Hello,

We supply ready-to-fly aircraft to inspection and survey firms, who put them into their own kits, and to long-range pilots. We need a four-rotor drone flown by the picture from its own camera. We expect to sell 3,000 a year. It is a mid-priced product: buyers compare prices, but a lost aircraft costs them more than a dear one.

Ready to fly, it must fit in 550 x 460 mm with the propellers turning, and stand no higher than 230 mm. Without battery it may weigh 900 g. It carries 1.5 kg, battery included, with full thrust at least 2.5 times the take-off weight. With 200 Wh aboard it should hover for 20 minutes. Pilots work up to 10 km away in clear sight, with control on 433 MHz and video on 5.8 GHz.

Our customers own six-cell packs with XT60 plugs. The space on board must take 170 x 50 x 60 mm, as one pack or two. With two, the aircraft must keep flying if one comes unplugged.

The camera is the usual 19 mm type with M2 threads in its sides. The pilot sets its tilt by hand from level to 40 degrees up, and no propeller may show in a picture 120 degrees wide. Video transmitters change often, so please provide for the standard M2 squares of 20, 25.5 and 30.5 mm.

It lands on rough ground and wet grass and gets caught in light rain. A 20 g landing must not break it. A motor or a failed motor drive must be replaceable in the field with hand tools and no soldering.

Regards,
Purchasing

---

**What the flight asks**

Taking 800 g for the aircraft, take-off mass is 2.3 kg, or 22.6 N. Hover is 5.6 N per rotor. I design for 18 N per rotor, 72 N in all. A 20 g landing is 20 x 22.6 = 450 N.

**Four discs round a battery**

1. *Propellers of 8 inch.* Two 9 inch discs in line with an 11 mm gap need 2 x 229 + 11 = 469 mm, over the 460 limit. With 7 inch, hover takes 8/7 of the power and most of the time in hand is gone. Hover at 8 inch needs 5.6^1.5 / √(2 x 1.225 x 0.0324) = 47 W ideal per rotor. That is about 78 W at the shaft at a figure of merit of 0.6, and 98 W electrical. With the electronics I count 400 W, so 160 usable Wh last 24 minutes.

2. *An H, wider than long.* Motors stand 290 mm apart across and 214 mm along. A square of 214 mm would leave 11 mm between left and right discs, so a 60 mm high pack would stand in the blades. The H leaves 87 mm. It also puts the nearest blade about 70° off the lens axis with the camera level.

**A stiff panel that radio passes through**

3. *Sandwich.* Two 1.5 mm skins lie 8 mm apart. The same skins laid together would have about one thirtieth of the bending stiffness.

4. *Phenolic laminate skins.* Carbon laminate is stiffer for its weight, but it conducts. Here the control aerial passes about 1 mm from the tail's edges, and live boards lie about 0.6 mm from the skin. I accept the loss of stiffness. The worst strip is beside a drive's well, 86 mm inboard of the motor: 18 x 86 / 9.5 = 163 N on 10.6 x 1.5 mm, about 10 MPa.

5. *A moulded ASA lattice as core.* One moulding gives rim, ribs, screw bosses and cable way. A foam core would need every boss bonded in. Under the rear of the battery only four walls join the skins, 1.44 mm thick at the top after draft. Half the landing load gives 225 / (9.5 x 5.76) = 4.1 MPa in the glue.

**Rotors**

6. *Direct-drive outrunners.* The stator is 28 x 7 mm, 900 rpm/V, rated 12.5 A and 30 A peak. Lifting 18 N takes about 450 W, which at 17,000 rpm is 0.25 N m. The motor gives 0.30 peak. Hover takes about 0.08 against 0.13 rated.

7. *Two 685 bearings per motor.* They sit against a step in an aluminium base, so lift passes from the lower bearing straight into metal. The shaft slides in the inner rings, and an O-ring preloads them. One screw releases the bell.

8. *Crush sleeves.* Four M3x16 screws per motor pass 8 mm aluminium sleeves, so tightening does not crush the core, and enter the base by 5 mm.

**Nose and tail pushed into forks**

9. *Standing plates as legs.* Two sandwich plates slide into 18 mm slots, and their shoulders carry landing loads up into the frame. They hold the pod 30.5 mm above the ground. On legs 20 mm shorter it would hang at 10.5 mm, and many a stone would strike it first. The feet touch 100 mm apart. With a pack aboard the centre of mass is about 80 mm up, so it tips at 32° of roll; on feet 72 mm apart it would tip at 24°. Rubber skids under the motors, 5 mm high, meet the ground at 20°, with the blades still 9 mm off it.

10. *Camera in a TPU clip.* The clip grips the nose fork and holds the leg plate. M2 screws with wave washers squeeze its cheeks on to the camera, and a rib stops the tilt at 0 and 40°. A servo would add mass for a setting made on the ground.

11. *Two aluminium blades as control aerial.* A single whip needs a conducting ground plane, which this frame lacks. The blades form a V dipole, each leg about a quarter wave (173 mm) with its lug and tail. A glass-filled nylon block insulates them. The tail slot widens to 20 mm there. At 18 mm the blades would have 0.3 mm sideways, no more than the block can shift.

12. *The rear plate continues as a tower.* It carries all three transmitter squares, with the video mast above the battery.

**Where 120 amperes go**

13. *Two XT60 plugs on one bus.* The four motors draw 50 A rated and 120 A peak. Either pack feeds all four arms. If the front pair of posts takes it all, a hand force of 60 N on a plug puts 60 x 65.3 / 51 = 77 N on the nearer one, so the posts are metal.

14. *One drive in each arm root.* A single four-way board would be simpler, but one fault would scrap all four. Silicone pads take the heat to 1.52 mm aluminium plates, which also close the wells.

15. *Plugs everywhere.* MR30 plugs serve the motors, XT30 the drives and JST SH the signals. Leads with different supplies have different pin counts. Motor leads lie in braid on the arms. Arm leads run inside the core. The camera lead passes under the power board with slack for tilting.

16. *A video supply of 1 A.* Camera and transmitter together draw 0.51 A at 9 V. With a supply of 0.5 A the picture could fail in flight.

**How the pieces are made**

- Skins: routed, with 2 mm inside corners and 1.7 mm reliefs where plates interlock.
- Cores, covers, camera clip, antenna block: injection moulded with draft. 3,000 a year carries the tools.
- Motor bases and bell caps: turned, then milled, with both bearing seats bored in one chucking.
- Shafts: turned and ground. Flux rings, sleeves, posts, pivot washers: turned.
- Arm plates and antenna blades: laser-cut, tumbled, anodised, with a bare spot on each blade under its lug.
- Propeller washers: stamped. Battery and thermal pads: cut on steel-rule dies.
- Boards: machine-placed and conformally coated.
- Bought: stators, magnets, bearings, propellers, camera, radios, connectors, screws, straps, labels, plug caps.

**Order of assembly**

1. Melt inserts into the core, bond on the bottom skin, set sleeves and posts, bond on the top skin.
2. Build the drives on their plates and draw their plugs through the cable way on a cord. Screw the plates on.
3. Fit the motors, slide their plugs home and tie the leads.
4. Build nose and tail aside, push them into the forks, fix each with two screws.
5. Fit the boards on the open belly, plug in, close pod and tray.
6. Fit mast, pad, labels, skids and straps. Propellers go on last.

To change a motor, cut one tie, slide out its plug and undo four screws. To change a drive, take off the battery straps, open pod and tray, unplug the leads of both drives on its plate, and unplug and withdraw the nose or tail, because the leg's shoulders lie under the arm plate. With the tail, the taped receiver comes off too. The drive's capacitors are bedded in silicone on that plate, so the spare is best a whole plate with two drives.

**Check against the brief**

- Size: met, 493 x 417 mm over the discs against 550 x 460, and 227 mm high against 230.
- Mass: not shown yet. The budget was 750 g; the pieces add up to about 800 g, which leaves 100 g for the wires and the boards' small parts, not counted there. At the full 900 g, thrust is still 72 / 23.5 = 3.1 times the weight, and hover 24 x (2.3 / 2.4)^1.5 = 22.5 minutes. The wires and small parts must be added up, then the whole weighed.
- Payload 1.5 kg: met for thrust; the frame under load is to be tested.
- Thrust: 72 / 22.6 = 3.2 times by calculation, to be tested. On one pack, full thrust exceeds the plug's 60 A, so it is for bursts only. How long the plug bears them must be measured, and the flight controller set to limit them.
- Hover: 24 minutes calculated, to be flown.
- Range of 10 km: to be tested.
- Packs: met. The pad is 180 mm long, and a 50 mm pack clears the blades by 18 mm. If one of two comes unplugged the aircraft flies on: hover takes 400 / 22.2 = 18 A of the other plug's 60 A. Two packs must be within 0.1 V a cell when joined. With one, the spare plug is live and must be capped. A cap for it is to come in the box but isn't in the model yet, and a label by each plug gives the 0.1 V limit: a full pack would charge an empty one hard enough to set it alight. A label can't prevent that, so it stays open: the power board needs an ideal diode behind each plug. The plugs reach about 3 mm under the front discs, so a pack's wires must be tied inboard. A strap glued across the front of the pad binds them to the pack's sides. Two battery straps run round pack, spine and covers; without them the pack could fall.
- Camera: tilt met, 0 to 40°. Picture met by calculation: at 40° up the nearest blade lies about 67° off the axis from the front glass, against 60°, and half a degree less per millimetre that the lens's pupil lies deeper. For a blade to show, the pupil would have to lie about 14 mm deep, at the very back of the lens.
- Transmitter squares: met, with M2 holes on 20, 25.5 and 30.5 mm.
- Landing at 20 g: to be tested. By calculation the core's glue sees about 4.1 MPa. With a quarter of the load on each foot, the legs' skins see 113 x 24.5 / 110 = 25 MPa at the hip. On two feet alone it is 50 MPa, so a laminate grade that stands this must be fixed. On rough ground a stone taller than 30.5 mm still strikes the pod first; its 1.2 mm floor needs a bumper.
- Rain and wet grass: to be tested. Boards are coated and covers drain, but the motors are open, so their bearings must be of a stainless, shielded grade.
- Field repair: met without soldering, though a drive takes longer than a motor.
- Price: not costed. That has to be done at 3,000 a year before tools are ordered.

Other weak spots: the frame's twist has not been worked out, and must be before release. A propeller can sit 0.06 mm off centre on its shaft, which at 10 g is 0.6 g mm of unbalance, or 1.9 N at 17,000 rpm: the bore needs a closer fit.

design.py (build123d, millimetres) builds the pieces and their assembly, and ends with product, the parts list, where each made piece names the folder of its shop programs. Its other words: bodies: what moves as one, the first standing still; joins: how the copies of a body hold; joints: a tree, each at 0 in the pose drawn; holds_by: the pair that keeps a setting, or hand, or load; stops: copies that meet at the end of a range; cables: drawn only; order: each copy with the way it comes from, and how far; show: about six seconds of the product at work; carries: the load of its use; yearly: how many are made in a year; spec: the ratings, loads, sizes and flows of such a product; drives: what moves each axis; tools: tool points with their payload; balances: it walks, flies, swims or balances. Part 1 of 3:

FILE: design.py
"""Nose toward -Y, its left toward +X."""
import functools
import math

from build123d import *


# Sandwich panel
SKIN, CORE, GLUE = 1.5, 7.8, 0.1
SLEEVE_H = CORE + 2 * GLUE  # the skins are pressed home on the sleeves and on the core's bosses, which set the glue lines
PANEL = 2 * SKIN + SLEEVE_H
BELLY = 46  # underside of the frame above the floor
DECK, MID = BELLY + PANEL, BELLY + PANEL / 2
CUTTER_R = 2  # least inside corner of the routed pieces
RELIEF_R = 1.7  # dog-bone reliefs where two panels interlock
PLAY = 0.4  # where a routed or moulded piece slides over the bonded panel, which is 11 +- 0.25

# Mouldings
DRAFT, CORE_DRAFT, SHUT_OFF = 1, 0.6, 3  # degrees: on walls, on the cores' ribs, and where steel shuts on steel
CORE_WALL, CORE_RIB, CELL_R = 1.6, 1.2, 0.8  # each core is a lattice of open cells
INSERT_HOLE, SMALL_INSERT_HOLE, INSERT_L, BOSS_R, BOSS_FACE_D = 4, 3, 4, 4, 6.4  # for heat-set inserts M3 and M2
SCREW_SEAT = 2.5  # under each M3 head

# Frame in plan
MOTOR_X, MOTOR_Y = 145, 107
MOTOR_PAD_R, TAB_W, TAB_REACH, TAB_R = 16.5, 12.5, 21.5, 2.5
SPINE_X, SPINE_CORNER_R = 28.5, 9
ARM_OUTER = ((21, 122), (MOTOR_X, 116.5))  # the arm's edge toward nose or tail
ARM_INNER = ((40, 87), (MOTOR_X, 97.5))  # its edge toward the other arm
OUTER_STEP, INNER_STEP, STEP_OUT = (33, 38), (41.5, 44.5), 1.2  # where the edges step out toward the root
LOBE = ((61, 8), (54, -70, 7), (SPINE_X, -67.5, 3))  # shoulder round each battery plug
SLOT_X, SLOT_Y = 9, 101  # the forks of nose and tail
NOSE_Y, TAIL = -130, (14.5, 156)
TANG_SLOT_X, TANG_STEP = 10, (126, 128.5)
TIE_X, TIE_W, TIE_T, TIE_SPAN = 92, 3.6, 1.2, 24.6
LEAD_Y = 105.5
PAD_W, PAD_L, PAD_T, PAD_Y, PAD_R = 49, 180, 2, 2, 3.5
PAD_BORDER, PAD_SEAM, PAD_SKIN = 1.5, 0.3, 0.5  # a grip skin on a cushion of foam
PAD_TIE = 1  # a tie in the middle of each side holds the border to the skin
WINDOW_X, WINDOW_W = (28, 56), 16.5
PLUG_AT, PLUG_SIZE, PLUG_R, PLUG_H, PLUG_PITCH = (39.8, -80), (19, 10), 2.5, 16, 7.2  # XT60
LAMP_D, LAMP_L, ARM_LAMP_X, TRAY_LAMP = 2.8, 8.5, -39.5, (74.5, 44.5)

# Inside the frame
# The spine is a closed box. Its skin has three windows (width, from, to), for the arms' plugs and leads.
BELLY_WINDOWS, BELLY_WINDOW_R = ((30, -85, -66), (26, -14, 4), (14, 64, 76)), 4
LIP_PLAY, LIP_OUT, SILL = 0.2, 1, 3.5  # a lip of the core lines each window, and hangs from a sill across the cable way
POWER_WIRE_D, LEAD_D = 3, 1.8  # 16 AWG; four to six cores of 30 AWG
CHAMBER_X, CHAMBER_Y, LANE_X, HALL_X, CHANNEL_X, CHANNEL_Y = 17, (-63, -90), 4, 18, 11, (-16, 4, 11, 68, 82)
BRANCH = (26.5, 92, 96)  # where a cable way enters a speed controller's well: the x of its outer wall, and the y at which the outer and the inner wall turn inward
WELL_PLAY, WELL_END = 0.4, (72.8, 9)  # a well takes a speed controller, and narrows round its capacitors
BOSS_SLIT = (74.4, 80, 1.8)  # cores out the middle between a well's end and its two bosses: from, to, width
ARM_RIBS, SPINE_RIB = (79, TIE_X, 111), (15, -63, -16)  # cross ribs; and a rib (x, from, to) that carries the spine's shear in a hard landing
SPINE_RIBS, PRONG_RIB = (-60, -43, -27, -12.3, 2.5, 18.75, 34, 49.25, 64.2, 80), 141
SLEEVE_D, SLEEVE_HOLE = 4.95, 5.2
POST_D, POST_HOLE, POST_OUT, POST_SKIN_HOLE = 5.95, 6.2, 3.5, 5
PEG_AT, PEG_D, PEG_HOLE, PEG_SLOT = (82.6, 104.5), 3, 3.3, 3.9  # two pegs of the core pass the skin and locate each arm plate
M2_CLEAR, M3_CLEAR, M3_FREE, M3_HEAD_ROOM, DRAIN_D = 2.2, 3.2, 3.4, 6.2, 2.5
SHAFT_HOLE = 8
both = lambda *places: [(s * x, y) for x, y in places for s in (1, -1)]
four = lambda *places: [(s * x, t * y) for x, y in places for s, t in ((1, -1), (-1, -1), (-1, 1), (1, 1))]
POD_SCREWS, TRAY_SCREWS = both((53.5, -86), (22, -12.3)), both((22, 2.5), (22, 64.2))
POWER_SCREWS = both((25.5, -84.5), (20.5, -43))  # the front pair takes the pull on the battery plugs
FC_Y, FC_PITCH = 34, 30.5  # 30.5 mm stack pattern
FC_SCREWS = four((FC_PITCH / 2, FC_PITCH / 2))
STACK_SCREWS = [(x, FC_Y + y) for x, y in FC_SCREWS]
PLATE_SCREWS = four((5, 95), (79, 100.2), (79, 108.8))
FORK_SCREW, FORK_HOLE = (12.8, 125), 3.6  # the hole lets nose or tail be pushed home before the screw is tightened
BELLY_SCREWS = four(FORK_SCREW) + POD_SCREWS + TRAY_SCREWS
FRAME_SCREWS = BELLY_SCREWS + STACK_SCREWS + PLATE_SCREWS

# Arm plates
PLATE_T, PLATE_X, PLATE_Y = 1.52, 71, (90.5, 118.5, 120.5)
PLATE_TONGUE, PLATE_DRAINS = (87, 6.5), (40, 48)  # the end and half width of the tongue that takes the outer screws

# Legs and tower
FOOT_X, FOOT_R, LEG_SLOPES, HIP_X = 50, 3.3, (34, 48), 25.5
LEG_WINDOW, LEG_WINDOW_AT = (8, 5.5), (16.5, 37.3)
WAIST_X, LEG_TOP = 13, 60.5
TOWER_Z, EAR_AT, EAR_R = 93.8, (17.5, 16.8), 3.4
TOWER_PATTERNS = (20, 25.5, 30.5)  # the standard squares of video transmitters, for M2
TOWER_WINDOW = ((0, 59), (5.5, 61.5), (5.5, 68))
LEG_RIBS = (LEG_WINDOW_AT[1], 64, 74, TOWER_Z - TOWER_PATTERNS[0] / 2, TOWER_Z + TOWER_PATTERNS[0] / 2)  # heights of the cores' cross ribs
LEG_BOLT, LEAD_HOLE, LEAD_HOLE_Z = (5.2, 36.5), (7, 4), 42.5
LEG_LUG_FOOT, TONGUE_X, TONGUE_Z = 33, (6, SLOT_X - PLAY), (43, 49)  # camera bracket and antenna block each reach their leg plate by two tongues and a lug
LEAD_NOTCH = (LEAD_HOLE[0], LEAD_HOLE_Z - LEAD_HOLE[1] / 2 - 0.2)  # width and floor of the leads' way through that lug

# Motor, heights above the deck
BASE_D, BASE_H, SCALLOP_R, SCALLOP_AT = 27, 5.5, 7, 16
LUG_NOTCH_D, LUG_NOTCH_AT = 3.2, 14.3
BOLT_CIRCLE = 19  # four M3 on a 19 circle
RING_D, RING_BORE, RING_Z, RING_CHAMFER = 33.5, 30.9, (7, 17), 0.6
RIM_TOP, CONE, BELL_TOP, BELL_HUB_D = 18.5, ((15.6, 19), (8, 21.5)), 22, 15
SPOKES, SPOKE_W, VENT_R, VENT_CORNER = 6, 2.4, (8.6, 14.2), 1.4
RIM_GROOVE, RIM_GROOVE_Z, SPOKE_STEP_W, SPOKE_STEP_Z = (0.5, 0.25), 17.5, 2.4, 19.2
# Inside the motor
TUBE_D, TUBE_TOP, SHOULDER_D, STEP_D = 13.96, 17, 16, 9.6
BEARING_D, BEARING_W, BEARING_Z, INNER_RING_D = 11, 5, (3, 12), 6.9  # 685
BEARING_SEAT = BEARING_D - 0.012  # N7
STATOR_D, STATOR_BORE, STATOR_Z, SLOTS, YOKE_D, TOOTH_W, SHOE_W = 28, 14, (8, 15), 12, 17, 2.4, 5.8
COIL_R, COIL_W, COIL_END = (8.8, 12.8), 4.4, 1.7
POLES, MAGNET_T, MAGNET_W, MAGNET_Z, MAGNET_PLAY = 14, 1.2, 5.5, (7.5, 15.5), 0.06
BOND = 0.02
BELL_UNDER, SPIGOT_BORE, SPIGOT_Z = 18, 28.8, 13.7
SERRATIONS, SERRATION_DEEP, SERRATION_FROM = 18, 0.3, 4  # they bite the propeller's hub
SHAFT_D, SHAFT_Z, COLLAR_D, PRESS, SHAFT_THREAD_Z, SHAFT_TAP = 5, (2.2, 39.8), 6.8, 0.02, 29, 6
JOURNAL_D = SHAFT_D - 0.006  # g5: it slides in the inner rings, so that the O-ring preloads them and the bell lifts off by hand
LEAD_OUT_R = 13.5

# Propeller, 8 x 4.5 inch. Rows: radius, chord, sweep, height above the hub's underside, pitch angle, thickness
HUB_D, HUB_H, HUB_BORE, HUB_BULGE = 16, 8, 5.1, 0.6
BLADE = ((5, 14.5, 0, 4, 8, 6.4), (8.5, 12.6, 0.7, 3.8, 16, 4), (12.5, 12.4, 1.1, 3.7, 22, 2.9), (19, 15, 0.7, 3.5, 25, 2.2), (29, 19, -0.6, 3.4, 25, 1.9), (42, 21.4, -2, 3.5, 22, 1.7),
         (57, 20.8, -2.6, 4, 17.7, 1.5), (72, 17.8, -2.9, 4.6, 14.2, 1.3), (85, 14.4, -3.3, 4.9, 12, 1.1), (94, 10.6, -4.2, 5, 11, 0.9), (99, 6.6, -5.4, 4.9, 10.4, 0.8), (101.2, 2.6, -6.8, 4.7, 10, 0.6))
CAMBER, LAND = 0.04, 0.4
WASHER_D, WASHER_BORE, WASHER_T = 15.5, 5.2, 1.21
NUT_FLANGE, NUT_D, NUT_AF, NUT_H = (14, 1.8), 10.8, 10, 8.2
ROTORS = (("front left", -1, 45), ("front right", 1, 54), ("rear right", -1, 16), ("rear left", 1, 33))  # name, hand, blade angle
WIRE_D, WIRE_PITCH, BRAID, BRAID_T, BRAID_X = 2.3, 2.5, (10, 3.4), 0.3, (WINDOW_X[1], 125)
SKID_D, SKID_H, SKID_AT = 8, 5, 17

# Camera and its bracket, from the pivot
PIVOT_Y, TILT, TILT_RANGE = -150, 20, (0, 40)
CAMERA_W, CAMERA_H, CAMERA_FRONT, CAMERA_BACK = 19, 23, 2.5, 10  # 19 mm micro camera
CAMERA_SEAM_Y, CAMERA_COLLAR = 5, (17, 1.8)
LENS_D, LENS_NECK, LENS_FRONT, GLASS_D = 19.6, (14, 5), 16.3, 16.5
CHEEK_X, CHEEK_R, CHEEK_SLOT, PIVOT_BOSS_D = (11.5, 18), 9.3, (5, 16, 2.5), 8
CHEEK_CORE = (8, 15.5)  # from this y on the slot cores the cheek out, so deep
PIVOT_WASHER, PIVOT_RECESS_D, PIVOT_HEAD_ROOM = (12, 3.8), 13.5, (5.5, 3)
WAVE_WASHER = (5, 2.2, 0.5)  # DIN 137 M2: keeps the tilt's friction
BACK_WALL_Y, LEAD_WINDOW, LEAD_EXIT, NOSE_GAP = 15.3, 9, 5.5, 0.6
STOP_R, STOP_X = 12.5, (6, 9.3)  # tilt stops
RAIL_X, RAIL_H, RAIL_END, RAIL_BEVEL, RAIL_TAPER = (13.3, 19), 3, 93.5, 0.5, 12
LUG_H, LUG_X, LUG_Y, LUG_TAPER = 14.3, (10.5, 17), (-2, 9), 14
CHIN_X, CHIN_Y = 17, (11.5, 14)  # the lug under each cheek is set in; where its root and its foot begin

# Radios and antennas
VTX_SIZE, VTX_BOSS, VTX_SEAM = (28, 38, 7.5), (11, -14.7, 7.5, 16.5), (2, 0.3)
MAST_Y, SPANNER_R = 124, 7
JACK_D, JACK_PITCH, JACK_H, JACK_IN = 6.35, 0.706, 5.5, 4.5  # SMA, 1/4-36 UNS
MAST_NUT = (8, 7.5)  # SMA coupling nut, behind the case
MAST_PLUG = (5.6, 15.2)
MAST = ((2, 0), (2, 8), (1.3, 8.3), (0.9, 13), (0.9, 58.5), (2, 58.5), (2, 91), (2.8, 91.5), (2.8, 93), (3.8, 94.2), (8, 95))
MAST_CAP_H = 14
VANE_T, VANE_OPEN, VANE_RAKE, VANE_ROOT = 1.21, 30, 20, (SLOT_X - 0.3, 129)  # the root: where the outer face and the front edge pass the deck
VANE_HEEL, VANE_NECK, VANE_LIP, VANE_L = (12.5, 22), (145.5, 12.2), (150.5, 14.2), 153  # along the front edge, and across from it
VANE_NOTCHES, VANE_NOTCH = (67, 128), (11, 7, 0.8)  # in the front edge; length at the mouth and at the floor, depth
TANG_L, TANG_R, VANE_SUNK, VANE_HOLES = 15, 3.5, 6, (3.5, 11.5)  # the tang is screwed on inside the fork
WEDGE_Z, WEDGE_WALL = (49.5, 56.5), 3.1  # a V-shaped trough between the tangs
BLOCK_WALLS, JAW_Y = (2.7, 1.6), (121, 128.2)  # the antenna block's front and rear wall, and its lower jaws
FEED_LUG_D, FEED_LUG_T, FEED_LUG_TAIL, FEED_BARREL = 4.4, 0.4, (2, 6), (1.6, 3)
BALUN_D, BALUN_Y = 4.7, (137.5, 143.5)

BOARD_T = 1.6
TRAY_X, TRAY_Y, TRAY_DEEP, SHELL, SHELL_R, POD_R, POD_EAR_R = 26.5, (-5.1, 87), 8.5, 1.2, 1.8, 4, 3.7
# The tray's steps: from, to, depth of the skirt. From there a bevel runs in to the floor.
TRAY_STEPS, TRAY_BEVEL = ((*TRAY_Y, 3.7), (TRAY_Y[0], 24, 4.7), (TRAY_Y[0], 18.6, 7), (42.5, TRAY_Y[1], 4.9), (61.5, TRAY_Y[1], 6.5)), 27
SUMP = (22, 22.5, 12.5)  # half width, end, depth
POD_X, POD_Y, POD_DEEP, POD_TROUGH, POD_REST = 51.3, (-89.8, -70.2, -37.8), 15.5, (4.8, 11.9), 46.5  # a battery strap lies round the trough
POD_NOTCH, TRAY_NOTCH, JOINT_NOTCH = (6.5, 6, 8), (0, 12, 6.5), (0, 40, 6.5)  # for the leads to nose and tail, and between the covers: middle, width, depth
STRAP_W, STRAP_T, STRAP_SIDE = 16, 1.5, 6  # battery straps; from so far under the spine's side each runs in to the cover's floor
FRONT_STRAP, REAR_STRAP = (-26.5, 13, POD_TROUGH[1]), (52, 20, TRAY_DEEP)  # y; half width and depth of the cover's floor there
WIRE_STRAP, WIRE_STRAP_Y = (PAD_W, 12, 2), -75
PACK_LABEL, PACK_LABEL_AT = (24, 7, 0.2), (PLUG_AT[0], -91)
ESC_X, ESC_Y, ESC_W = (13, 59), 104.5, 20
SPACER_D, SPACER_H, SPACER_PILOT, SPACER_HOLE = 4.35, 2, (2.8, 1.4), 3  # soldered M2 spacer
ESC_Z, ESC_SCREWS = BELLY + SPACER_H, [(20.6, 6.9), (20.6, -6.9), (41.7, 0)]
ESC_PADS, ESC_SIGNAL_AT = (6.1, 2.2), (11, 8.3)  # lands for plus and minus, and for the signal lead
PHASE_AT, PHASE_PITCH, PHASE_PEGS, PHASE_PLUG, UNPLUG = 11, 3.5, (6.5, 5), (11.5, 12, 5.2), 6.5  # MR30PW socket, facing the motor, and its plug
PHASE_SOCKET, PHASE_NOSE = (11.5, 8.05, 5.2), (10.3, 6, 4)
COVER, COVER_H, COVER_WALL, COVER_SKIRT, COVER_RIB = 15.5, 3.7, 1.2, 1.2, (9, 10)
CAP_D, CAP_L, CAP_AT, CAP_PITCH, CAP_LEADS, CAP_Z, CAP_BED = 8, 11.5, (44.6, 4.3), 3.5, 2.2, 0.8, (8, 13, 2)  # two capacitors lie beyond each board's end
GAP_PAD, GAP_PAD_R = (12.5, 12.5, 1.5), 1.5  # the transistors squeeze it to 1.0 +- 0.1
POWER_Z, POWER_X, POWER_Y = BELLY - POST_OUT - BOARD_T, (13, 22, 24.6, 49), (-88, -72, -50.5, -39, -17)
ARM_PLUG_X, ARM_PLUG_Y, ARM_PLUG_PITCH, ARM_PLUG_PEGS = 7.2, {-1: -42.5, 1: -37.6}, 5, (5.5, 5)  # XT30PW sockets, facing nose and tail
ARM_SOCKET, ARM_NOSE, ARM_PLUG = (9.9, 8.05, 5.2), (8.8, 6, 4), (10.2, 12.5, 5.2)
CLIP, CLIP_AT, CLIP_T, CLIP_PINCH = (5, 10), (15.6, -58), 0.6, 0.1  # holds the camera's lead under the power board
POWER_SOCKET_Y, SUPPLY_X = -21, -13.4
FC_SIZE, FC_HOLE = (38, 52), 4
GROMMET_D, GROMMET_LIP = 6.5, 1.5
SOCKET_H, SOCKET_DEEP, SOCKET_MOUTH, SOCKET_Y = 2.9, 4.25, 2.575, 22.9  # JST SH, side entry
# Leads that differ in their supply differ in their number of pins, so that none fits where it would do harm
SOCKET_PINS = {"Receiver": 3, "Signal": 4, "Video": 5, "Supply": 6}
FC_SOCKETS = {"Signal": {"front left": (4.5, -1), "front right": (-4.5, -1), "rear right": (-4.5, 1), "rear left": (4.5, 1)},
              "Video": {"camera": (13.5, -1), "video": (-13.5, 1)}, "Receiver": {"receiver": (13.5, 1)}}
USB_Y, USB_NOTCH, BOOT_AT, BOOT_HOLE = 30, (19.3, 11.6), (8, 18.5), 3  # the notch takes the moulding of a USB Micro-B plug, 10.6 x 8.5
FC_LAMP_X, FC_LAMP_Y = -15.8, (31, 28.5)
RX_SIZE, RX_AT = (12, 16, 4.5), (14.5, 77)

UP = (Align.CENTER, Align.CENTER, Align.MIN)
DOWN = (Align.CENTER, Align.CENTER, Align.MAX)
sin, cos, tan = (lambda a, f=f: f(math.radians(a)) for f in (math.sin, math.cos, math.tan))
level = lambda z: Plane.XY.offset(z)
side_view = lambda x: Plane.YZ.offset(x)
on_edge = lambda edge, x: edge[0][1] + (x - edge[0][0]) * (edge[1][1] - edge[0][1]) / (edge[1][0] - edge[0][0])
MOTORS = [Location((x, y, DECK), (0, 0, 0 if x > 0 else 180)) for x, y in four((MOTOR_X, MOTOR_Y))]
BOLTS = four((BOLT_CIRCLE / 2 * cos(45), BOLT_CIRCLE / 2 * sin(45)))
MOTOR_BOLTS = [(x + u, y + v) for x, y in four((MOTOR_X, MOTOR_Y)) for u, v in BOLTS]
ESCS = [Location((x, y, ESC_Z), (0, 0, 0 if x > 0 else 180)) for x, y in four((ESC_X[0], ESC_Y))]
ESC_BOLTS = [tuple((place * Location(hole)).position)[:2] for place in ESCS for hole in ESC_SCREWS]
ESC_L, ESC_TOP, WELL_X, WELL_W = ESC_X[1] - ESC_X[0], ESC_Z + BOARD_T, ESC_X[0] - WELL_PLAY, ESC_W + 2 * WELL_PLAY
PHASE_BACK = PHASE_AT + PHASE_SOCKET[1] + PHASE_PLUG[1]  # the motor's leads leave their plug here, and rise on to the arm in two arcs
LEAD_RUN, LEAD_RISE = BRAID_X[0] - ESC_X[0] - PHASE_BACK, DECK + BRAID[1] / 2 - ESC_TOP - PHASE_PLUG[2] / 2
ARM_PLUGS = [(s * ARM_PLUG_X, ARM_PLUG_Y[t], t) for s, t in four((1, 1))]  # x, y, and the end that it faces


def rounded(corners):
    """A face through corners (x, y) or (x, y, radius)."""
    face = Face(Wire.make_polygon([(c[0], c[1], 0) for c in corners]))
    face = face if face.normal_at().Z > 0 else -face
    for x, y, radius in (c for c in corners if len(c) > 2):
        face = face.fillet_2d(radius, [face.vertices().sort_by_distance((x, y, 0))[0]])
    return face


def mirrored(half):
    """The corners of a whole outline from those on its +X side."""
    return list(half) + [(-c[0], *c[1:]) for c in reversed(half) if c[0]]


def turned(profile):
    """A solid of revolution about Z from (radius, z) corners."""
    with BuildPart() as part:
        with BuildSketch(Plane.XZ):
            add(rounded(profile))
        revolve(axis=Axis.Z)
    return part.part


def bush(outside, bore, length, chamfer=0.0):
    r, b, c = outside / 2, bore / 2, chamfer
    return turned([(b, 0), (r - c, 0), (r, c), (r, length - c), (r - c, length), (b, length)] if c else [(b, 0), (r, 0), (r, length), (b, length)])


def drafted(plan, start, end, angle=DRAFT):
    """The plan extruded from the height start to end. It narrows on the way by that angle, or widens if this is negative."""
    way = Plane((0, 0, start), z_dir=(0, 0, end - start))
    prism = Solid.extrude(plan.face().moved(Location((0, 0, start))), (0, 0, end - start))
    return prism.draft([f for f in prism.faces() if abs(f.normal_at().Z) < 0.5], way, angle)


def oblong(x0, x1, y0, y1, radius=0.0):
    return rounded([(x, y, radius)[:3 if radius else 2] for x, y in ((x0, y0), (x1, y0), (x1, y1), (x0, y1))])


def disc(d, x=0.0, y=0.0):
    return Face(Wire.make_circle(d / 2, Plane((x, y, 0))))


def grown(face, by, kind=Kind.INTERSECTION):
    return Face(face.outer_wire().offset_2d(by, kind)).fix()


def lattice(outline, openings, bosses, ribs):
    """The plan of a moulded core: a wall round its outline and its openings, bosses (places, radius) and ribs (from, to). What lies between is cored out, with rounded corners."""
    with BuildSketch() as cores:
        add(grown(outline, -CORE_WALL - CELL_R))
        add([grown(face, CORE_WALL + CELL_R) for face in openings], mode=Mode.SUBTRACT)
        add([disc(2 * (radius + CELL_R), *place) for places, radius in bosses for place in places], mode=Mode.SUBTRACT)
        for (x0, y0), (x1, y1) in ribs:
            with Locations(Location(((x0 + x1) / 2, (y0 + y1) / 2), math.degrees(math.atan2(y1 - y0, x1 - x0)))):
                Rectangle(math.hypot(x1 - x0, y1 - y0), CORE_RIB + 2 * CELL_R, mode=Mode.SUBTRACT)
    with BuildSketch() as plan:
        add(outline)
        add(openings, mode=Mode.SUBTRACT)
        cells = [grown(face, CELL_R, Kind.ARC) for face in cores.faces() if face.area > 0.5 and face.center().X > -0.1]
        add(cells + [cell.mirror(Plane.YZ) for cell in cells if cell.center().X > 0.1], mode=Mode.SUBTRACT)
    return plan.sketch


# ---------------------------------------------------------------- Frame
def arm_edge(edge, inward, end):
    """One edge of an arm from root to motor, with the notch that keeps the tie in place."""
    flat = LEAD_Y - inward * TIE_SPAN / 2
    return [(TIE_X - 5, end * on_edge(edge, TIE_X - 5)), (TIE_X - 2.5, end * flat, CUTTER_R), (TIE_X + 2.5, end * flat, CUTTER_R),
            (TIE_X + 5, end * on_edge(edge, TIE_X + 5)), (MOTOR_X, end * on_edge(edge, MOTOR_X))]


def root_step(edge, inward, end, step):
    return [(step[0], end * (on_edge(edge, step[0]) - inward * STEP_OUT), CUTTER_R), (step[1], end * on_edge(edge, step[1]), CUTTER_R)]


@functools.cache
def frame_outline():
    root_x, root_y = ARM_OUTER[0][0], ARM_OUTER[0][1] + STEP_OUT
    half = [(SLOT_X, -SLOT_Y), (SLOT_X, NOSE_Y, 1.5), (root_x, NOSE_Y, 2), (root_x, -root_y, CUTTER_R), *root_step(ARM_OUTER, -1, -1, OUTER_STEP),
            *arm_edge(ARM_OUTER, -1, -1), *arm_edge(ARM_INNER, 1, -1)[::-1], (LOBE[0][0], -on_edge(ARM_INNER, LOBE[0][0]), LOBE[0][1]), *LOBE[1:],
            (SPINE_X, on_edge(ARM_INNER, SPINE_X) - STEP_OUT, SPINE_CORNER_R), *root_step(ARM_INNER, 1, 1, INNER_STEP), *arm_edge(ARM_INNER, 1, 1), *arm_edge(ARM_OUTER, -1, 1)[::-1],
            *root_step(ARM_OUTER, -1, 1, OUTER_STEP)[::-1], (root_x - 1, root_y, 3), (*TAIL, 2), (TANG_SLOT_X, TAIL[1], 2),
            (TANG_SLOT_X, TANG_STEP[1], CUTTER_R), (SLOT_X, TANG_STEP[0], CUTTER_R), (SLOT_X, SLOT_Y)]
    with BuildSketch() as plan:
        add(rounded(mirrored(half)))
        for x, y in four((MOTOR_X, MOTOR_Y)):
            with Locations(Location((x, y), math.degrees(math.atan2(y / MOTOR_Y, x / MOTOR_X)))):
                Circle(MOTOR_PAD_R)
                RectangleRounded(TAB_REACH, TAB_W, TAB_R, align=(Align.MIN, Align.CENTER))
        on_pad = lambda v: abs(math.hypot(abs(v.X) - MOTOR_X, abs(v.Y) - MOTOR_Y) - MOTOR_PAD_R) < 1e-4
        fillet([v for v in plan.vertices() if on_pad(v) and any(e.geom_type == GeomType.LINE and e.distance_to(v) < 1e-4 for e in plan.edges())], CUTTER_R)
        with Locations(*four((SLOT_X - RELIEF_R, SLOT_Y))):
            Circle(RELIEF_R, mode=Mode.SUBTRACT)
    return plan.sketch


@functools.cache
def through_openings():
    """What passes all three layers: the battery plugs, and a hole under each motor shaft."""
    with BuildSketch() as holes:
        with Locations(*both(PLUG_AT)):
            RectangleRounded(PLUG_SIZE[0] + 0.4, PLUG_SIZE[1] + 0.4, PLUG_R + 0.2)
        with Locations(*four((MOTOR_X, MOTOR_Y))):
            Circle(SHAFT_HOLE / 2)
    return holes.sketch


@functools.cache
def esc_wells():
    """They pass bottom skin and core."""
    side = [(WELL_X, WELL_W / 2, CUTTER_R), (ESC_X[1], WELL_W / 2), (*WELL_END, 3)]
    corners = side + [(x, -v, *radius) for x, v, *radius in reversed(side)]
    with BuildSketch() as wells:
        add([rounded([(s * x, t * ESC_Y + v, *radius) for x, v, *radius in corners]) for s, t in four((1, 1))])
    return wells.sketch


def make_top_skin():
    with BuildPart() as skin:
        with BuildSketch():
            add(frame_outline())
            add(through_openings(), mode=Mode.SUBTRACT)
            with Locations(*four((sum(WINDOW_X) / 2, ESC_Y))):
                RectangleRounded(WINDOW_X[1] - WINDOW_X[0], WINDOW_W, CUTTER_R, mode=Mode.SUBTRACT)
            with Locations(*MOTOR_BOLTS):
                Circle(M3_CLEAR / 2, mode=Mode.SUBTRACT)
        extrude(amount=SKIN)
    return skin.part


def make_bottom_skin():
    with BuildPart() as skin:
        with BuildSketch():
            add(frame_outline())
            add(through_openings(), mode=Mode.SUBTRACT)
            add(esc_wells(), mode=Mode.SUBTRACT)
            for width, start, end in BELLY_WINDOWS:
                with Locations((0, (start + end) / 2)):
                    RectangleRounded(width, end - start, BELLY_WINDOW_R, mode=Mode.SUBTRACT)
            for places, hole in ((POWER_SCREWS, POST_SKIN_HOLE), (MOTOR_BOLTS, M3_CLEAR), (FRAME_SCREWS, M3_FREE), (four(PEG_AT), PEG_SLOT)):
                with Locations(*places):
                    Circle(hole / 2, mode=Mode.SUBTRACT)
        extrude(amount=SKIN)
    return skin.part


def cable_way():
    """One smooth tunnel in the core, through which the arms' plugs are drawn on a cord: a chamber to the front arms, a lane between the ribs, and a forked channel to the rear arms."""
    (near, far), (start, hall, neck, fork, crotch), (outer, turn, mouth) = CHAMBER_Y, CHANNEL_Y, BRANCH
    into_well = lambda end: [(outer, end * turn, CUTTER_R), (outer, end * ESC_Y), (WELL_X, end * ESC_Y), (WELL_X, end * mouth, 3)]
    chamber = [(LANE_X, near, 3), (CHAMBER_X, near, 3), (CHAMBER_X, near - 9, 3), (POWER_SCREWS[0][0] - BOSS_R + 1, far + 0.5, 3), *into_well(-1), (WELL_X - mouth - far, far, 3)]
    channel = [(LANE_X, start, 3), (HALL_X, start, 3), (HALL_X, hall, 3), (CHANNEL_X, neck, 3), (CHANNEL_X, fork, 3), *into_well(1), (0, crotch, 3)]
    return rounded(mirrored(chamber[::-1] + channel))


def core_ribs():
    """Along and across each arm, from each motor screw to the pad's rim, across the spine under each boss, and in the tail's prongs."""
    rib_x, rib_from, rib_to = SPINE_RIB
    arm = [((WELL_END[0], ESC_Y), (MOTOR_X, MOTOR_Y)), *(((x, ARM_INNER[0][1]), (x, ARM_OUTER[0][1])) for x in ARM_RIBS),
           *(((MOTOR_X, MOTOR_Y), (MOTOR_X + u, MOTOR_Y + v)) for u, v in four((MOTOR_PAD_R, MOTOR_PAD_R))), (FORK_SCREW, (FORK_SCREW[0], ESC_Y))]
    side = [((rib_x, rib_from), (rib_x, rib_to)), ((SLOT_X, PRONG_RIB), (TAIL[0] + SLOT_X, PRONG_RIB)), *(((0, y), (SPINE_X, y)) for y in SPINE_RIBS)]
    return [ends for a, b in arm for ends in zip(four(a), four(b))] + [ends for a, b in side for ends in zip(both(a), both(b))]


def window_lip(width, start, end):
    """It covers the routed edge of a belly window, and locates the skin. Its sill ties the two sides of the cable way together."""
    outside = oblong(LIP_PLAY - width / 2, width / 2 - LIP_PLAY, start + LIP_PLAY, end - LIP_PLAY, BELLY_WINDOW_R - LIP_PLAY)
    with BuildPart() as lip:
        with BuildSketch():
            add(oblong(-SPINE_X, SPINE_X, start - SILL, end + SILL))
            add(grown(cable_way(), CORE_WALL / 2), mode=Mode.INTERSECT)
        extrude(amount=CORE_WALL)
        add(drafted(outside, 0, -GLUE - SKIN - LIP_OUT, SHUT_OFF))
        for top in (CORE_WALL, -GLUE - SKIN - LIP_OUT):
            add(drafted(grown(outside, -CORE_WALL), 0, top, -SHUT_OFF), mode=Mode.SUBTRACT)
    return lip.part


def cored_holes(places, d, start, end):
    """They have that diameter at the height start, and narrow toward end."""
    return [drafted(disc(d, *place), start, end, CORE_DRAFT) for place in places]


@functools.cache
def core_moulding():
    """A ribbed lattice whose bosses take the inserts and sleeves. Inside its rim it is"""
    with BuildSketch() as ways:
        add([esc_wells(), cable_way()])
    bosses = ((FRAME_SCREWS, BOSS_R), (MOTOR_BOLTS, SLEEVE_HOLE / 2 + CORE_RIB), (POWER_SCREWS, POST_HOLE / 2 + CORE_RIB), (four(PEG_AT), PEG_D / 2))
    plan = lattice(frame_outline().face(), [*ways.faces(), *through_openings().faces()], bosses, core_ribs())
    with BuildPart() as core:
        add(drafted(plan, 0, CORE, CORE_DRAFT))
        add([window_lip(*window) for window in BELLY_WINDOWS])
        with Locations(*[(x, y, -GLUE) for x, y in FRAME_SCREWS]):  # faces on which the skins bear
            Cylinder(BOSS_FACE_D / 2, SLEEVE_H, align=UP)
        with Locations(*four(PEG_AT)):
            add(turned([(0, 0), (PEG_D / 2, 0), (PEG_D / 2, 0.5 - GLUE - SKIN - LIP_OUT), (PEG_D / 2 - 0.5, -GLUE - SKIN - LIP_OUT), (0, -GLUE - SKIN - LIP_OUT)]))
        add(cored_holes(FRAME_SCREWS, INSERT_HOLE, -GLUE, CORE + GLUE) + cored_holes(MOTOR_BOLTS, SLEEVE_HOLE, CORE, 0) + cored_holes(POWER_SCREWS, POST_HOLE, CORE, 0), mode=Mode.SUBTRACT)
        start, end, width = BOSS_SLIT
        with Locations(*four(((start + end) / 2, ESC_Y))):
            add(drafted(oblong((start - end) / 2, (end - start) / 2, -width / 2, width / 2, CELL_R), CORE, 0, CORE_DRAFT), mode=Mode.SUBTRACT)
    return core.part


def make_core():
    with BuildPart() as core:
        add(core_moulding())
        with BuildSketch(Plane.XZ.offset(ESC_Y + WELL_W / 2 - 1)):
            with Locations((ARM_LAMP_X, CORE / 2)):
                Circle(LAMP_D / 2 + 0.05)
        extrude(amount=12, mode=Mode.SUBTRACT)
    return core.part


def make_crush_sleeve():
    return bush(SLEEVE_D, M3_CLEAR, SLEEVE_H, 0.3)


def make_board_post():
    """A threaded sleeve whose shank passes the bottom skin and stands out under it. Its origin lies on its shoulder."""
    r, s, end = POST_D / 2, SLEEVE_D / 2, -SKIN - POST_OUT
    return turned([(1.5, end), (s - 0.3, end), (s, end + 0.3), (s, 0), (r, 0), (r, SLEEVE_H - 0.3), (r - 0.3, SLEEVE_H), (1.5, SLEEVE_H)])


def make_pad_cushion():
    with BuildPart() as cushion:
        with BuildSketch():
            RectangleRounded(PAD_W, PAD_L, PAD_R)
        extrude(amount=PAD_T - PAD_SKIN)
    return cushion.part


def pad_seams():
    """The corners of the four slits round the border."""
    x, y, r, half, tie = PAD_W / 2 - PAD_BORDER, PAD_L / 2 - PAD_BORDER, PAD_R - PAD_BORDER, PAD_SEAM / 2, PAD_TIE / 2
    corners = [(x + half, tie), (x + half, y + half, r + half), (tie, y + half), (tie, y - half), (x - half, y - half, r - half), (x - half, tie)]
    return [[(s * u, t * v, *radius) for u, v, *radius in corners] for s, t in four((1, 1))]


def make_battery_pad():
    with BuildPart() as pad:
        with BuildSketch():
            RectangleRounded(PAD_W, PAD_L, PAD_R)
            add([rounded(seam) for seam in pad_seams()], mode=Mode.SUBTRACT)
        extrude(amount=PAD_SKIN)
    return pad.part


def make_battery_strap(half, deep):
    """Drawn closed on the empty pad. It runs round the spine and the cover under it. Its origin lies on the frame's underside."""
    inside = rounded(mirrored([(half, -deep), (SPINE_X, -STRAP_SIDE), (SPINE_X, PANEL), (PAD_W / 2, PANEL + PAD_T)]))
    with BuildPart() as strap:
        with BuildSketch(Plane.XZ):
            add(grown(inside, STRAP_T, Kind.ARC))
            add(inside, mode=Mode.SUBTRACT)
        extrude(amount=STRAP_W / 2, both=True)
    return strap.part


def make_strip(width, length, thickness):
    """A label, or the wire strap folded flat."""
    with BuildPart() as strip:
        Box(width, length, thickness, align=UP)
    return strip.part


def make_arm_plate():
    """Carries two speed controllers, spreads their heat, and closes and drains their wells. Screwed on beyond each well, it shares the pull of the skin that is left beside it."""
    (inner, tip, root), (end, half) = PLATE_Y, PLATE_TONGUE
    corners = [(PLATE_X, inner, 4), (end, ESC_Y - half, 4), (end, ESC_Y + half, 4), (PLATE_X, tip, 4), (ARM_OUTER[0][0], root), (SLOT_X, root, 1.5), (SLOT_X, SLOT_Y)]
    with BuildPart() as plate:
        with BuildSketch():
            add(rounded(mirrored(corners)))
            with Locations(*[(x, y) for x, y in PLATE_SCREWS if y > 0]):
                Circle(M3_FREE / 2, mode=Mode.SUBTRACT)
            with Locations(PEG_AT):
                Circle(PEG_HOLE / 2, mode=Mode.SUBTRACT)
            with Locations((-PEG_AT[0], PEG_AT[1])):
                SlotOverall(PEG_SLOT, PEG_HOLE, mode=Mode.SUBTRACT)
            with Locations(*[(x, y) for x, y in ESC_BOLTS if y > 0]):
                Circle(M2_CLEAR / 2 + 0.1, mode=Mode.SUBTRACT)
            with Locations(*both(*((x, ESC_Y) for x in PLATE_DRAINS))):
                Circle(DRAIN_D / 2, mode=Mode.SUBTRACT)
        extrude(amount=PLATE_T)
    return plate.part


# ---------------------------------------------------------------- Legs and tower
def leg_edge(x, upper):
    """The height of a leg's lower or upper edge."""
    slope = LEG_SLOPES[upper]
    return FOOT_R + (1 if upper else -1) * FOOT_R / cos(slope) + (FOOT_X - x) * tan(slope)


def standing_plate(head):
    """A pair of legs, the neck that slides into a fork of the frame, and the corners of what stands above the deck."""
    under, over = LEG_SLOPES
    toe = FOOT_X + FOOT_R * (1 / cos(under) + 1 / cos(over)) / (tan(over) - tan(under))
    shoulder, chin, neck = BELLY - PLATE_T, DECK + PLAY, SLOT_X - PLAY
    with BuildSketch() as plate:
        add(rounded(mirrored([(0, leg_edge(0, False), 10), (toe, leg_edge(toe, False), FOOT_R), (HIP_X, leg_edge(HIP_X, True), 3), (HIP_X, shoulder, 1),
                              (neck, shoulder), (neck, chin), (WAIST_X, chin), *head])))
        with Locations(*both((neck, shoulder + RELIEF_R), (neck, chin - RELIEF_R))):
            Circle(RELIEF_R, mode=Mode.SUBTRACT)
        with Locations(*both(LEG_WINDOW_AT)):
            RectangleRounded(*LEG_WINDOW, CUTTER_R, mode=Mode.SUBTRACT)
        with Locations((0, LEAD_HOLE_Z)):
            RectangleRounded(*LEAD_HOLE, RELIEF_R, mode=Mode.SUBTRACT)
    return plate.sketch


LEG_HEAD = [(WAIST_X, LEG_TOP, 1.5)]
TOWER_SQUARES = [[(x, TOWER_Z + z) for x, z in four((pitch / 2, pitch / 2))] for pitch in TOWER_PATTERNS]
VTX_BOLTS, SPARE_HOLES = TOWER_SQUARES[0], TOWER_SQUARES[1] + TOWER_SQUARES[2]


def tower_plan():
    ear_x, ear_z = EAR_AT
    tip, high = ear_x + EAR_R / tan(22.5), ear_z + EAR_R
    waist = high - (tip - WAIST_X)
    head = [(WAIST_X, TOWER_Z - high, CUTTER_R), (tip, TOWER_Z - high, EAR_R), (WAIST_X, TOWER_Z - waist, CUTTER_R), (WAIST_X, TOWER_Z + waist, CUTTER_R), (tip, TOWER_Z + high, EAR_R)]
    with BuildSketch() as plan:
        add(standing_plate(head))
        add(rounded(mirrored([(x, z, CUTTER_R) for x, z in TOWER_WINDOW])), mode=Mode.SUBTRACT)
    return plan.sketch


def drilled_skin(plan, *holes):
    with BuildPart() as skin:
        with BuildSketch():
            add(plan)
            for places, d in holes:
                with Locations(*places):
                    Circle(d / 2, mode=Mode.SUBTRACT)
        extrude(amount=SKIN)
    return skin.part


def standing_core(plan, *holes):
    """The lattice of a leg plate, with a boss round each hole. Inside its rim it is"""
    face, holes = plan.face(), ((both(LEG_BOLT), INSERT_HOLE), *holes)
    ribs = [((-FOOT_X, z), (FOOT_X, z)) for z in LEG_RIBS]
    cells = lattice(Face(face.outer_wire()), [Face(wire) for wire in face.inner_wires()], [(places, d / 2 + (CORE_RIB if d == M2_CLEAR else d / 2)) for places, d in holes], ribs)
    with BuildPart() as core:
        add(drafted(cells, 0, CORE, CORE_DRAFT))
        add([hole for places, d in holes for hole in cored_holes(places, d, CORE, 0)], mode=Mode.SUBTRACT)
    return core.part


def make_leg_skin():
    return drilled_skin(standing_plate(LEG_HEAD), (both(LEG_BOLT), M3_FREE))


def make_leg_core():
    return standing_core(standing_plate(LEG_HEAD))


def make_tower_skin():
    return drilled_skin(tower_plan(), (both(LEG_BOLT), M3_FREE), (VTX_BOLTS + SPARE_HOLES, M2_CLEAR))


def make_tower_core():
    """The transmitter's square has inserts; the other two take through bolts."""
    return standing_core(tower_plan(), (VTX_BOLTS, SMALL_INSERT_HOLE), (SPARE_HOLES, M2_CLEAR))


def bolt_holes(face):
    """Through the lug by which a leg plate is bolted up. face: the y of that plate's face."""
    with BuildPart() as holes:
        with BuildSketch(Plane.XZ.offset(-face)):
            with Locations(*both(LEG_BOLT)):
                Circle(M3_FREE / 2)
        extrude(amount=SCREW_SEAT + 1, both=True)
    return holes.part


def lead_notch(face, top):
    with BuildPart() as notch:
        with BuildSketch(Plane.XZ.offset(-face)):
            add(oblong(-LEAD_NOTCH[0] / 2, LEAD_NOTCH[0] / 2, LEAD_NOTCH[1], top, 1.5))
        extrude(amount=SCREW_SEAT + 1, both=True)
    return notch.part


def rail(profile):
    """A rail that slides over the deck, on the +X side, from its (y, z) corners. Its upper edges are bevelled."""
    ys, zs = [corner[0] for corner in profile], [corner[1] for corner in profile]
    with BuildPart() as bar:
        with BuildSketch(side_view(RAIL_X[0])):
            add(rounded(profile))
        extrude(amount=RAIL_X[1] - RAIL_X[0])
        add(drafted(oblong(*RAIL_X, min(ys) - 1, max(ys) + 1), min(zs), max(zs) + 1, RAIL_TAPER), mode=Mode.INTERSECT)
        chamfer([e for face in bar.faces() if abs(face.normal_at().X) > 0.9 for e in face.edges() if e.center().Z > min(zs) + 0.01], RAIL_BEVEL)
    return bar.part


# ---------------------------------------------------------------- Motor
def make_motor_base():
    seat, step = BEARING_SEAT / 2, STEP_D / 2
    with BuildPart() as base:
        add(turned([(seat + 0.3, 0), (BASE_D / 2, 0), (BASE_D / 2, BASE_H - 0.5), (BASE_D / 2 - 0.5, BASE_H), (SHOULDER_D / 2, BASE_H), (SHOULDER_D / 2, STATOR_Z[0]),
                    (TUBE_D / 2, STATOR_Z[0]), (TUBE_D / 2, TUBE_TOP - 0.3), (TUBE_D / 2 - 0.3, TUBE_TOP), (seat + 0.3, TUBE_TOP), (seat, TUBE_TOP - 0.3),
                    (seat, BEARING_Z[1]), (step, BEARING_Z[1]), (step, BEARING_Z[0] + BEARING_W), (seat, BEARING_Z[0] + BEARING_W), (seat, 0.3)]))
        with BuildSketch():
            with PolarLocations(SCALLOP_AT, 4):
                Circle(SCALLOP_R)
            with PolarLocations(LUG_NOTCH_AT, 4, start_angle=45):
                Circle(LUG_NOTCH_D / 2)
            with Locations(*BOLTS):
                Circle(1.5)  # M3
        extrude(amount=BASE_H, mode=Mode.SUBTRACT)
    return base.part


def make_stator_stack():
    with BuildPart() as stack:
        with BuildSketch(level(STATOR_Z[0])):
            Circle(YOKE_D / 2)
            with PolarLocations(0, SLOTS):
                Rectangle(STATOR_D / 2, TOOTH_W, align=(Align.MIN, Align.CENTER))
            with PolarLocations(COIL_R[1], SLOTS):
                Rectangle(2, SHOE_W, align=(Align.MIN, Align.CENTER))
            Circle(STATOR_D / 2, mode=Mode.INTERSECT)
            Circle(STATOR_BORE / 2, mode=Mode.SUBTRACT)
        extrude(amount=STATOR_Z[1] - STATOR_Z[0])
    return stack.part


def make_winding():
    """Twelve coils and the ring of wire that links them."""
    stack_h, foot = STATOR_Z[1] - STATOR_Z[0], STATOR_Z[0] - COIL_END
    with BuildPart() as coil:
        with BuildSketch(side_view(COIL_R[0])):
            with Locations((0, sum(STATOR_Z) / 2)):
                RectangleRounded(COIL_W, stack_h + 2 * COIL_END, 1.8)
                Rectangle(TOOTH_W, stack_h, mode=Mode.SUBTRACT)
        extrude(amount=COIL_R[1] - COIL_R[0])
    with BuildPart() as winding:
        with PolarLocations(0, SLOTS):
            add(coil.part)
        with Locations((0, 0, foot - 0.3)):
            add(bush(2 * COIL_R[0] + 2, 2 * COIL_R[0] - 0.6, 1.2))
    return winding.part


def make_lead_out():
    """The three phase ends, sleeved together between two lugs of the base."""
    with BuildPart() as sleeve:
        with BuildSketch(level(0.4)):
            with Locations((1.5 - LEAD_OUT_R, 0)):
                RectangleRounded(3, 3 * WIRE_PITCH + 0.6, 0.8)
        extrude(amount=STATOR_Z[0] - COIL_END - 0.4)
    return sleeve.part


@functools.cache
def bell_vents():
    with BuildSketch() as vents:
        Circle(VENT_R[1])
        Circle(VENT_R[0], mode=Mode.SUBTRACT)
        with PolarLocations(0, SPOKES):
            Rectangle(RING_D, SPOKE_W, align=(Align.MIN, Align.CENTER), mode=Mode.SUBTRACT)
        fillet(vents.vertices(), VENT_CORNER)
    return vents.sketch

def make_bell_cap():
    """Its spigot is a comb: the magnets stand between its teeth and against the floors of its slots."""
    spigot, (groove_w, groove_deep) = RING_BORE / 2 - BOND, RIM_GROOVE
    with BuildPart() as cap:
        add(turned([(SHAFT_D / 2, BELL_UNDER), (SPIGOT_BORE / 2, BELL_UNDER), (SPIGOT_BORE / 2, SPIGOT_Z), (spigot - 0.3, SPIGOT_Z), (spigot, SPIGOT_Z + 0.3), (spigot, RING_Z[1]),
                    (RING_D / 2, RING_Z[1]), (RING_D / 2, RIM_TOP), *CONE, (BELL_HUB_D / 2, BELL_TOP), (SHAFT_D / 2, BELL_TOP)]))
        with Locations((0, 0, RIM_GROOVE_Z)):
            add(bush(RING_D + 1, RING_D - 2 * groove_deep, groove_w), mode=Mode.SUBTRACT)
        with Locations((0, 0, SPOKE_STEP_Z)):
            add(bush(2 * VENT_R[1], 2 * (VENT_R[1] - SPOKE_STEP_W), BELL_TOP), mode=Mode.SUBTRACT)
        extrude(bell_vents(), amount=BELL_TOP, mode=Mode.SUBTRACT)
        with BuildSketch(level(SPIGOT_Z)):
            with PolarLocations(spigot - 1, POLES):
                Rectangle(4, MAGNET_W + MAGNET_PLAY)
        extrude(amount=MAGNET_Z[1] - SPIGOT_Z, mode=Mode.SUBTRACT)
        with BuildSketch(side_view(SERRATION_FROM)):
            add(rounded([(0, BELL_TOP - SERRATION_DEEP), (SERRATION_DEEP, BELL_TOP), (-SERRATION_DEEP, BELL_TOP)]))
        groove = extrude(amount=CONE[1][0] - SERRATION_FROM, mode=Mode.PRIVATE)
        with PolarLocations(0, SERRATIONS):
            add(groove, mode=Mode.SUBTRACT)
    return cap.part


def make_flux_ring():
    r, bore, h = RING_D / 2, RING_BORE / 2, RING_Z[1] - RING_Z[0]
    return turned([(bore, 0), (r - RING_CHAMFER, 0), (r, RING_CHAMFER), (r, h - 0.2), (r - 0.2, h), (bore + 0.3, h), (bore, h - 0.3)])


def make_magnet():
    outside = RING_BORE / 2 - BOND
    with BuildPart() as magnet:
        with BuildSketch(level(MAGNET_Z[0])):
            Circle(outside)
            Circle(outside - MAGNET_T, mode=Mode.SUBTRACT)
            Rectangle(RING_D, MAGNET_W, align=(Align.MIN, Align.CENTER), mode=Mode.INTERSECT)
        extrude(amount=MAGNET_Z[1] - MAGNET_Z[0])
    return magnet.part


def make_shaft():
    r, (foot, top) = SHAFT_D / 2, SHAFT_Z
    return turned([(0, foot + SHAFT_TAP), (1.5, foot + SHAFT_TAP), (1.5, foot), (r - 0.3, foot), (JOURNAL_D / 2, foot + 0.3), (JOURNAL_D / 2, TUBE_TOP), (COLLAR_D / 2, TUBE_TOP), (COLLAR_D / 2, BELL_UNDER),
                   (r + PRESS / 2, BELL_UNDER), (r + PRESS / 2, BELL_TOP), (r - 0.01, BELL_TOP), (r - 0.01, top - 0.4), (r - 0.41, top), (0, top)])


def make_bearing_outer_ring():
    return bush(BEARING_D, INNER_RING_D + 0.4, BEARING_W, 0.2)


def make_bearing_inner_ring():
    return bush(INNER_RING_D, SHAFT_D, BEARING_W)


def make_o_ring():
    with BuildPart() as ring:
        Torus(SHAFT_D / 2 + 0.5, 0.5)
    return ring.part


# ---------------------------------------------------------------- Propellers
def mean_line(row, hand, along):
    """The point of a blade row's mean line, from 0 at the leading edge to 1 at the trailing edge."""
    radius, chord, sweep, height, angle, _ = row
    u, rise = (0.5 - along) * chord, 4 * CAMBER * chord * along * (1 - along)
    return Vector(radius, hand * (sweep + u * cos(angle) - rise * sin(angle)), height + u * sin(angle) + rise * cos(angle))


def aerofoil(row, hand):
    stations = (0, 0.08, 0.2, 0.35, 0.55, 0.78, 1)
    fullness = (0, 0.55, 0.9, 1, 0.85, 0.48, 0)
    upper, lower = ([mean_line(row, hand, s) + (0, 0, way * (LAND + (row[5] - LAND) * f) / 2) for s, f in zip(stations, fullness)] for way in (1, -1))
    return Wire([Edge.make_spline(upper, parameters=stations), Edge.make_line(upper[-1], lower[-1]),
                 Edge.make_spline(lower, parameters=stations).reversed(), Edge.make_line(lower[0], upper[0])])


def propeller(hand):
    """Three blades that flare into a hub for a 5 mm shaft. hand: 1 lifts when it turns anticlockwise, seen from above."""
    r = HUB_D / 2
    blade = Solid.make_loft([aerofoil(row, hand) for row in BLADE])
    with BuildPart() as prop:
        add(turned([(HUB_BORE / 2, 0), (r - HUB_BULGE, 0), (r + HUB_BULGE, HUB_H / 2, HUB_H), (r - HUB_BULGE / 2, HUB_H), (HUB_BORE / 2, HUB_H)]), rotation=(0, 0, 60))
        with PolarLocations(0, 3):
            add(blade)
    return prop.part


def make_propeller_ccw():
    return propeller(1)


def make_propeller_cw():
    return propeller(-1)


def make_propeller_washer():
    return bush(WASHER_D, WASHER_BORE, WASHER_T)


def make_propeller_nut():
    with BuildPart() as nut:
        with BuildSketch():
            RegularPolygon(NUT_AF / 2, 6, major_radius=False)
        extrude(amount=NUT_H)
        add(turned([(0, 0), (NUT_D / 2, 0), (NUT_D / 2, NUT_H - 4), (NUT_AF / 2, NUT_H - 2.5), (NUT_AF / 2, NUT_H, 1.3), (0, NUT_H)]), mode=Mode.INTERSECT)
        add(turned([(0, 0), (NUT_FLANGE[0] / 2, 0, 0.3), (NUT_FLANGE[0] / 2, NUT_FLANGE[1], 1.2), (0, NUT_FLANGE[1])]))
        Cylinder(SHAFT_D / 2, NUT_H, align=UP, mode=Mode.SUBTRACT)
    return nut.part


def make_lead_braid():
    """It lies along the arm and dives into the window, whose edge it keeps from the leads. Its origin lies on that edge."""
    dive = 2 * math.degrees(math.atan(LEAD_RISE / LEAD_RUN))
    with BuildPart() as braid:
        with BuildSketch(side_view(0)) as section:
            with Locations((0, BRAID[1] / 2)):
                SlotOverall(*BRAID)
                SlotOverall(BRAID[0] - 2 * BRAID_T, BRAID[1] - 2 * BRAID_T, mode=Mode.SUBTRACT)
        extrude(amount=BRAID_X[1] - BRAID_X[0])
        revolve(section.sketch, Axis((0, 0, BRAID[1] / 2 - LEAD_RUN / 2 / sin(dive)), (0, -1, 0)), dive)
    return braid.part


def make_arm_tie():
    """Drawn tight round the arm and the braid, its head underneath. Its origin lies on the deck."""
    half, crest = TIE_SPAN / 2, BRAID[0] / 2 - BRAID[1] / 2 + 0.5
    loop = lambda t: rounded(mirrored([(half + t, -PANEL - t, t + 0.05), (half + t, 0.7 * t + 0.05, t + 0.05), (crest + 0.2 * t, BRAID[1] + t, 1 + t)]))
    with BuildPart() as tie:
        with BuildSketch(side_view(-TIE_W / 2)):
            add(loop(TIE_T))
            add(loop(0), mode=Mode.SUBTRACT)
        extrude(amount=TIE_W)
        with Locations((0, 1.5 - half, -PANEL - 0.1)):
            Box(TIE_W + 1.4, 5, 3.2, align=DOWN)
        chamfer(tie.faces().sort_by(Axis.Z)[0].edges(), 0.8)
    return tie.part


def make_skid():
    return turned([(0, 0), (SKID_D / 2, 0), (SKID_D / 2, -SKID_H, 1), (0, -SKID_H)])


# ---------------------------------------------------------------- Camera
NOSE_FACE, LEG_FACE, JAW_END = NOSE_Y - PIVOT_Y - NOSE_GAP, -SLOT_Y - PANEL - PIVOT_Y, -PLATE_Y[2] - PLAY - PIVOT_Y  # from the pivot
JAWS = (-PANEL / 2, PANEL / 2 + PLAY)
STOP_REACH = math.sqrt(STOP_R ** 2 - CAMERA_BACK ** 2)
camera_back = lambda tilt, up: (CAMERA_BACK * cos(tilt) + up * sin(tilt), up * cos(tilt) - CAMERA_BACK * sin(tilt))


def jaw_gap():
    """The room for the nose's left prong."""
    return side_view(0).location * drafted(oblong(NOSE_FACE, -PIVOT_Y, *JAWS), TONGUE_X[1], RAIL_X[1] + 1, -CORE_DRAFT)


def stop_flanks():
    return drafted(oblong(*STOP_X, CAMERA_BACK - 3, NOSE_FACE - 1), 1, -CHEEK_R, SHUT_OFF)


def cheek_slot(start, deep):
    (_, end, width), middle = CHEEK_SLOT, sum(CHEEK_X) / 2
    return drafted(oblong(middle - width / 2, middle + width / 2, start, end, 1), CHEEK_R, CHEEK_R - deep, CORE_DRAFT)


def bracket_window():
    """For the camera's lead."""
    return Plane.XZ.location * drafted(oblong(-LEAD_WINDOW / 2, LEAD_WINDOW / 2, JAWS[0], JAWS[1] - 0.5, 1.5), -NOSE_FACE, 1 - BACK_WALL_Y)
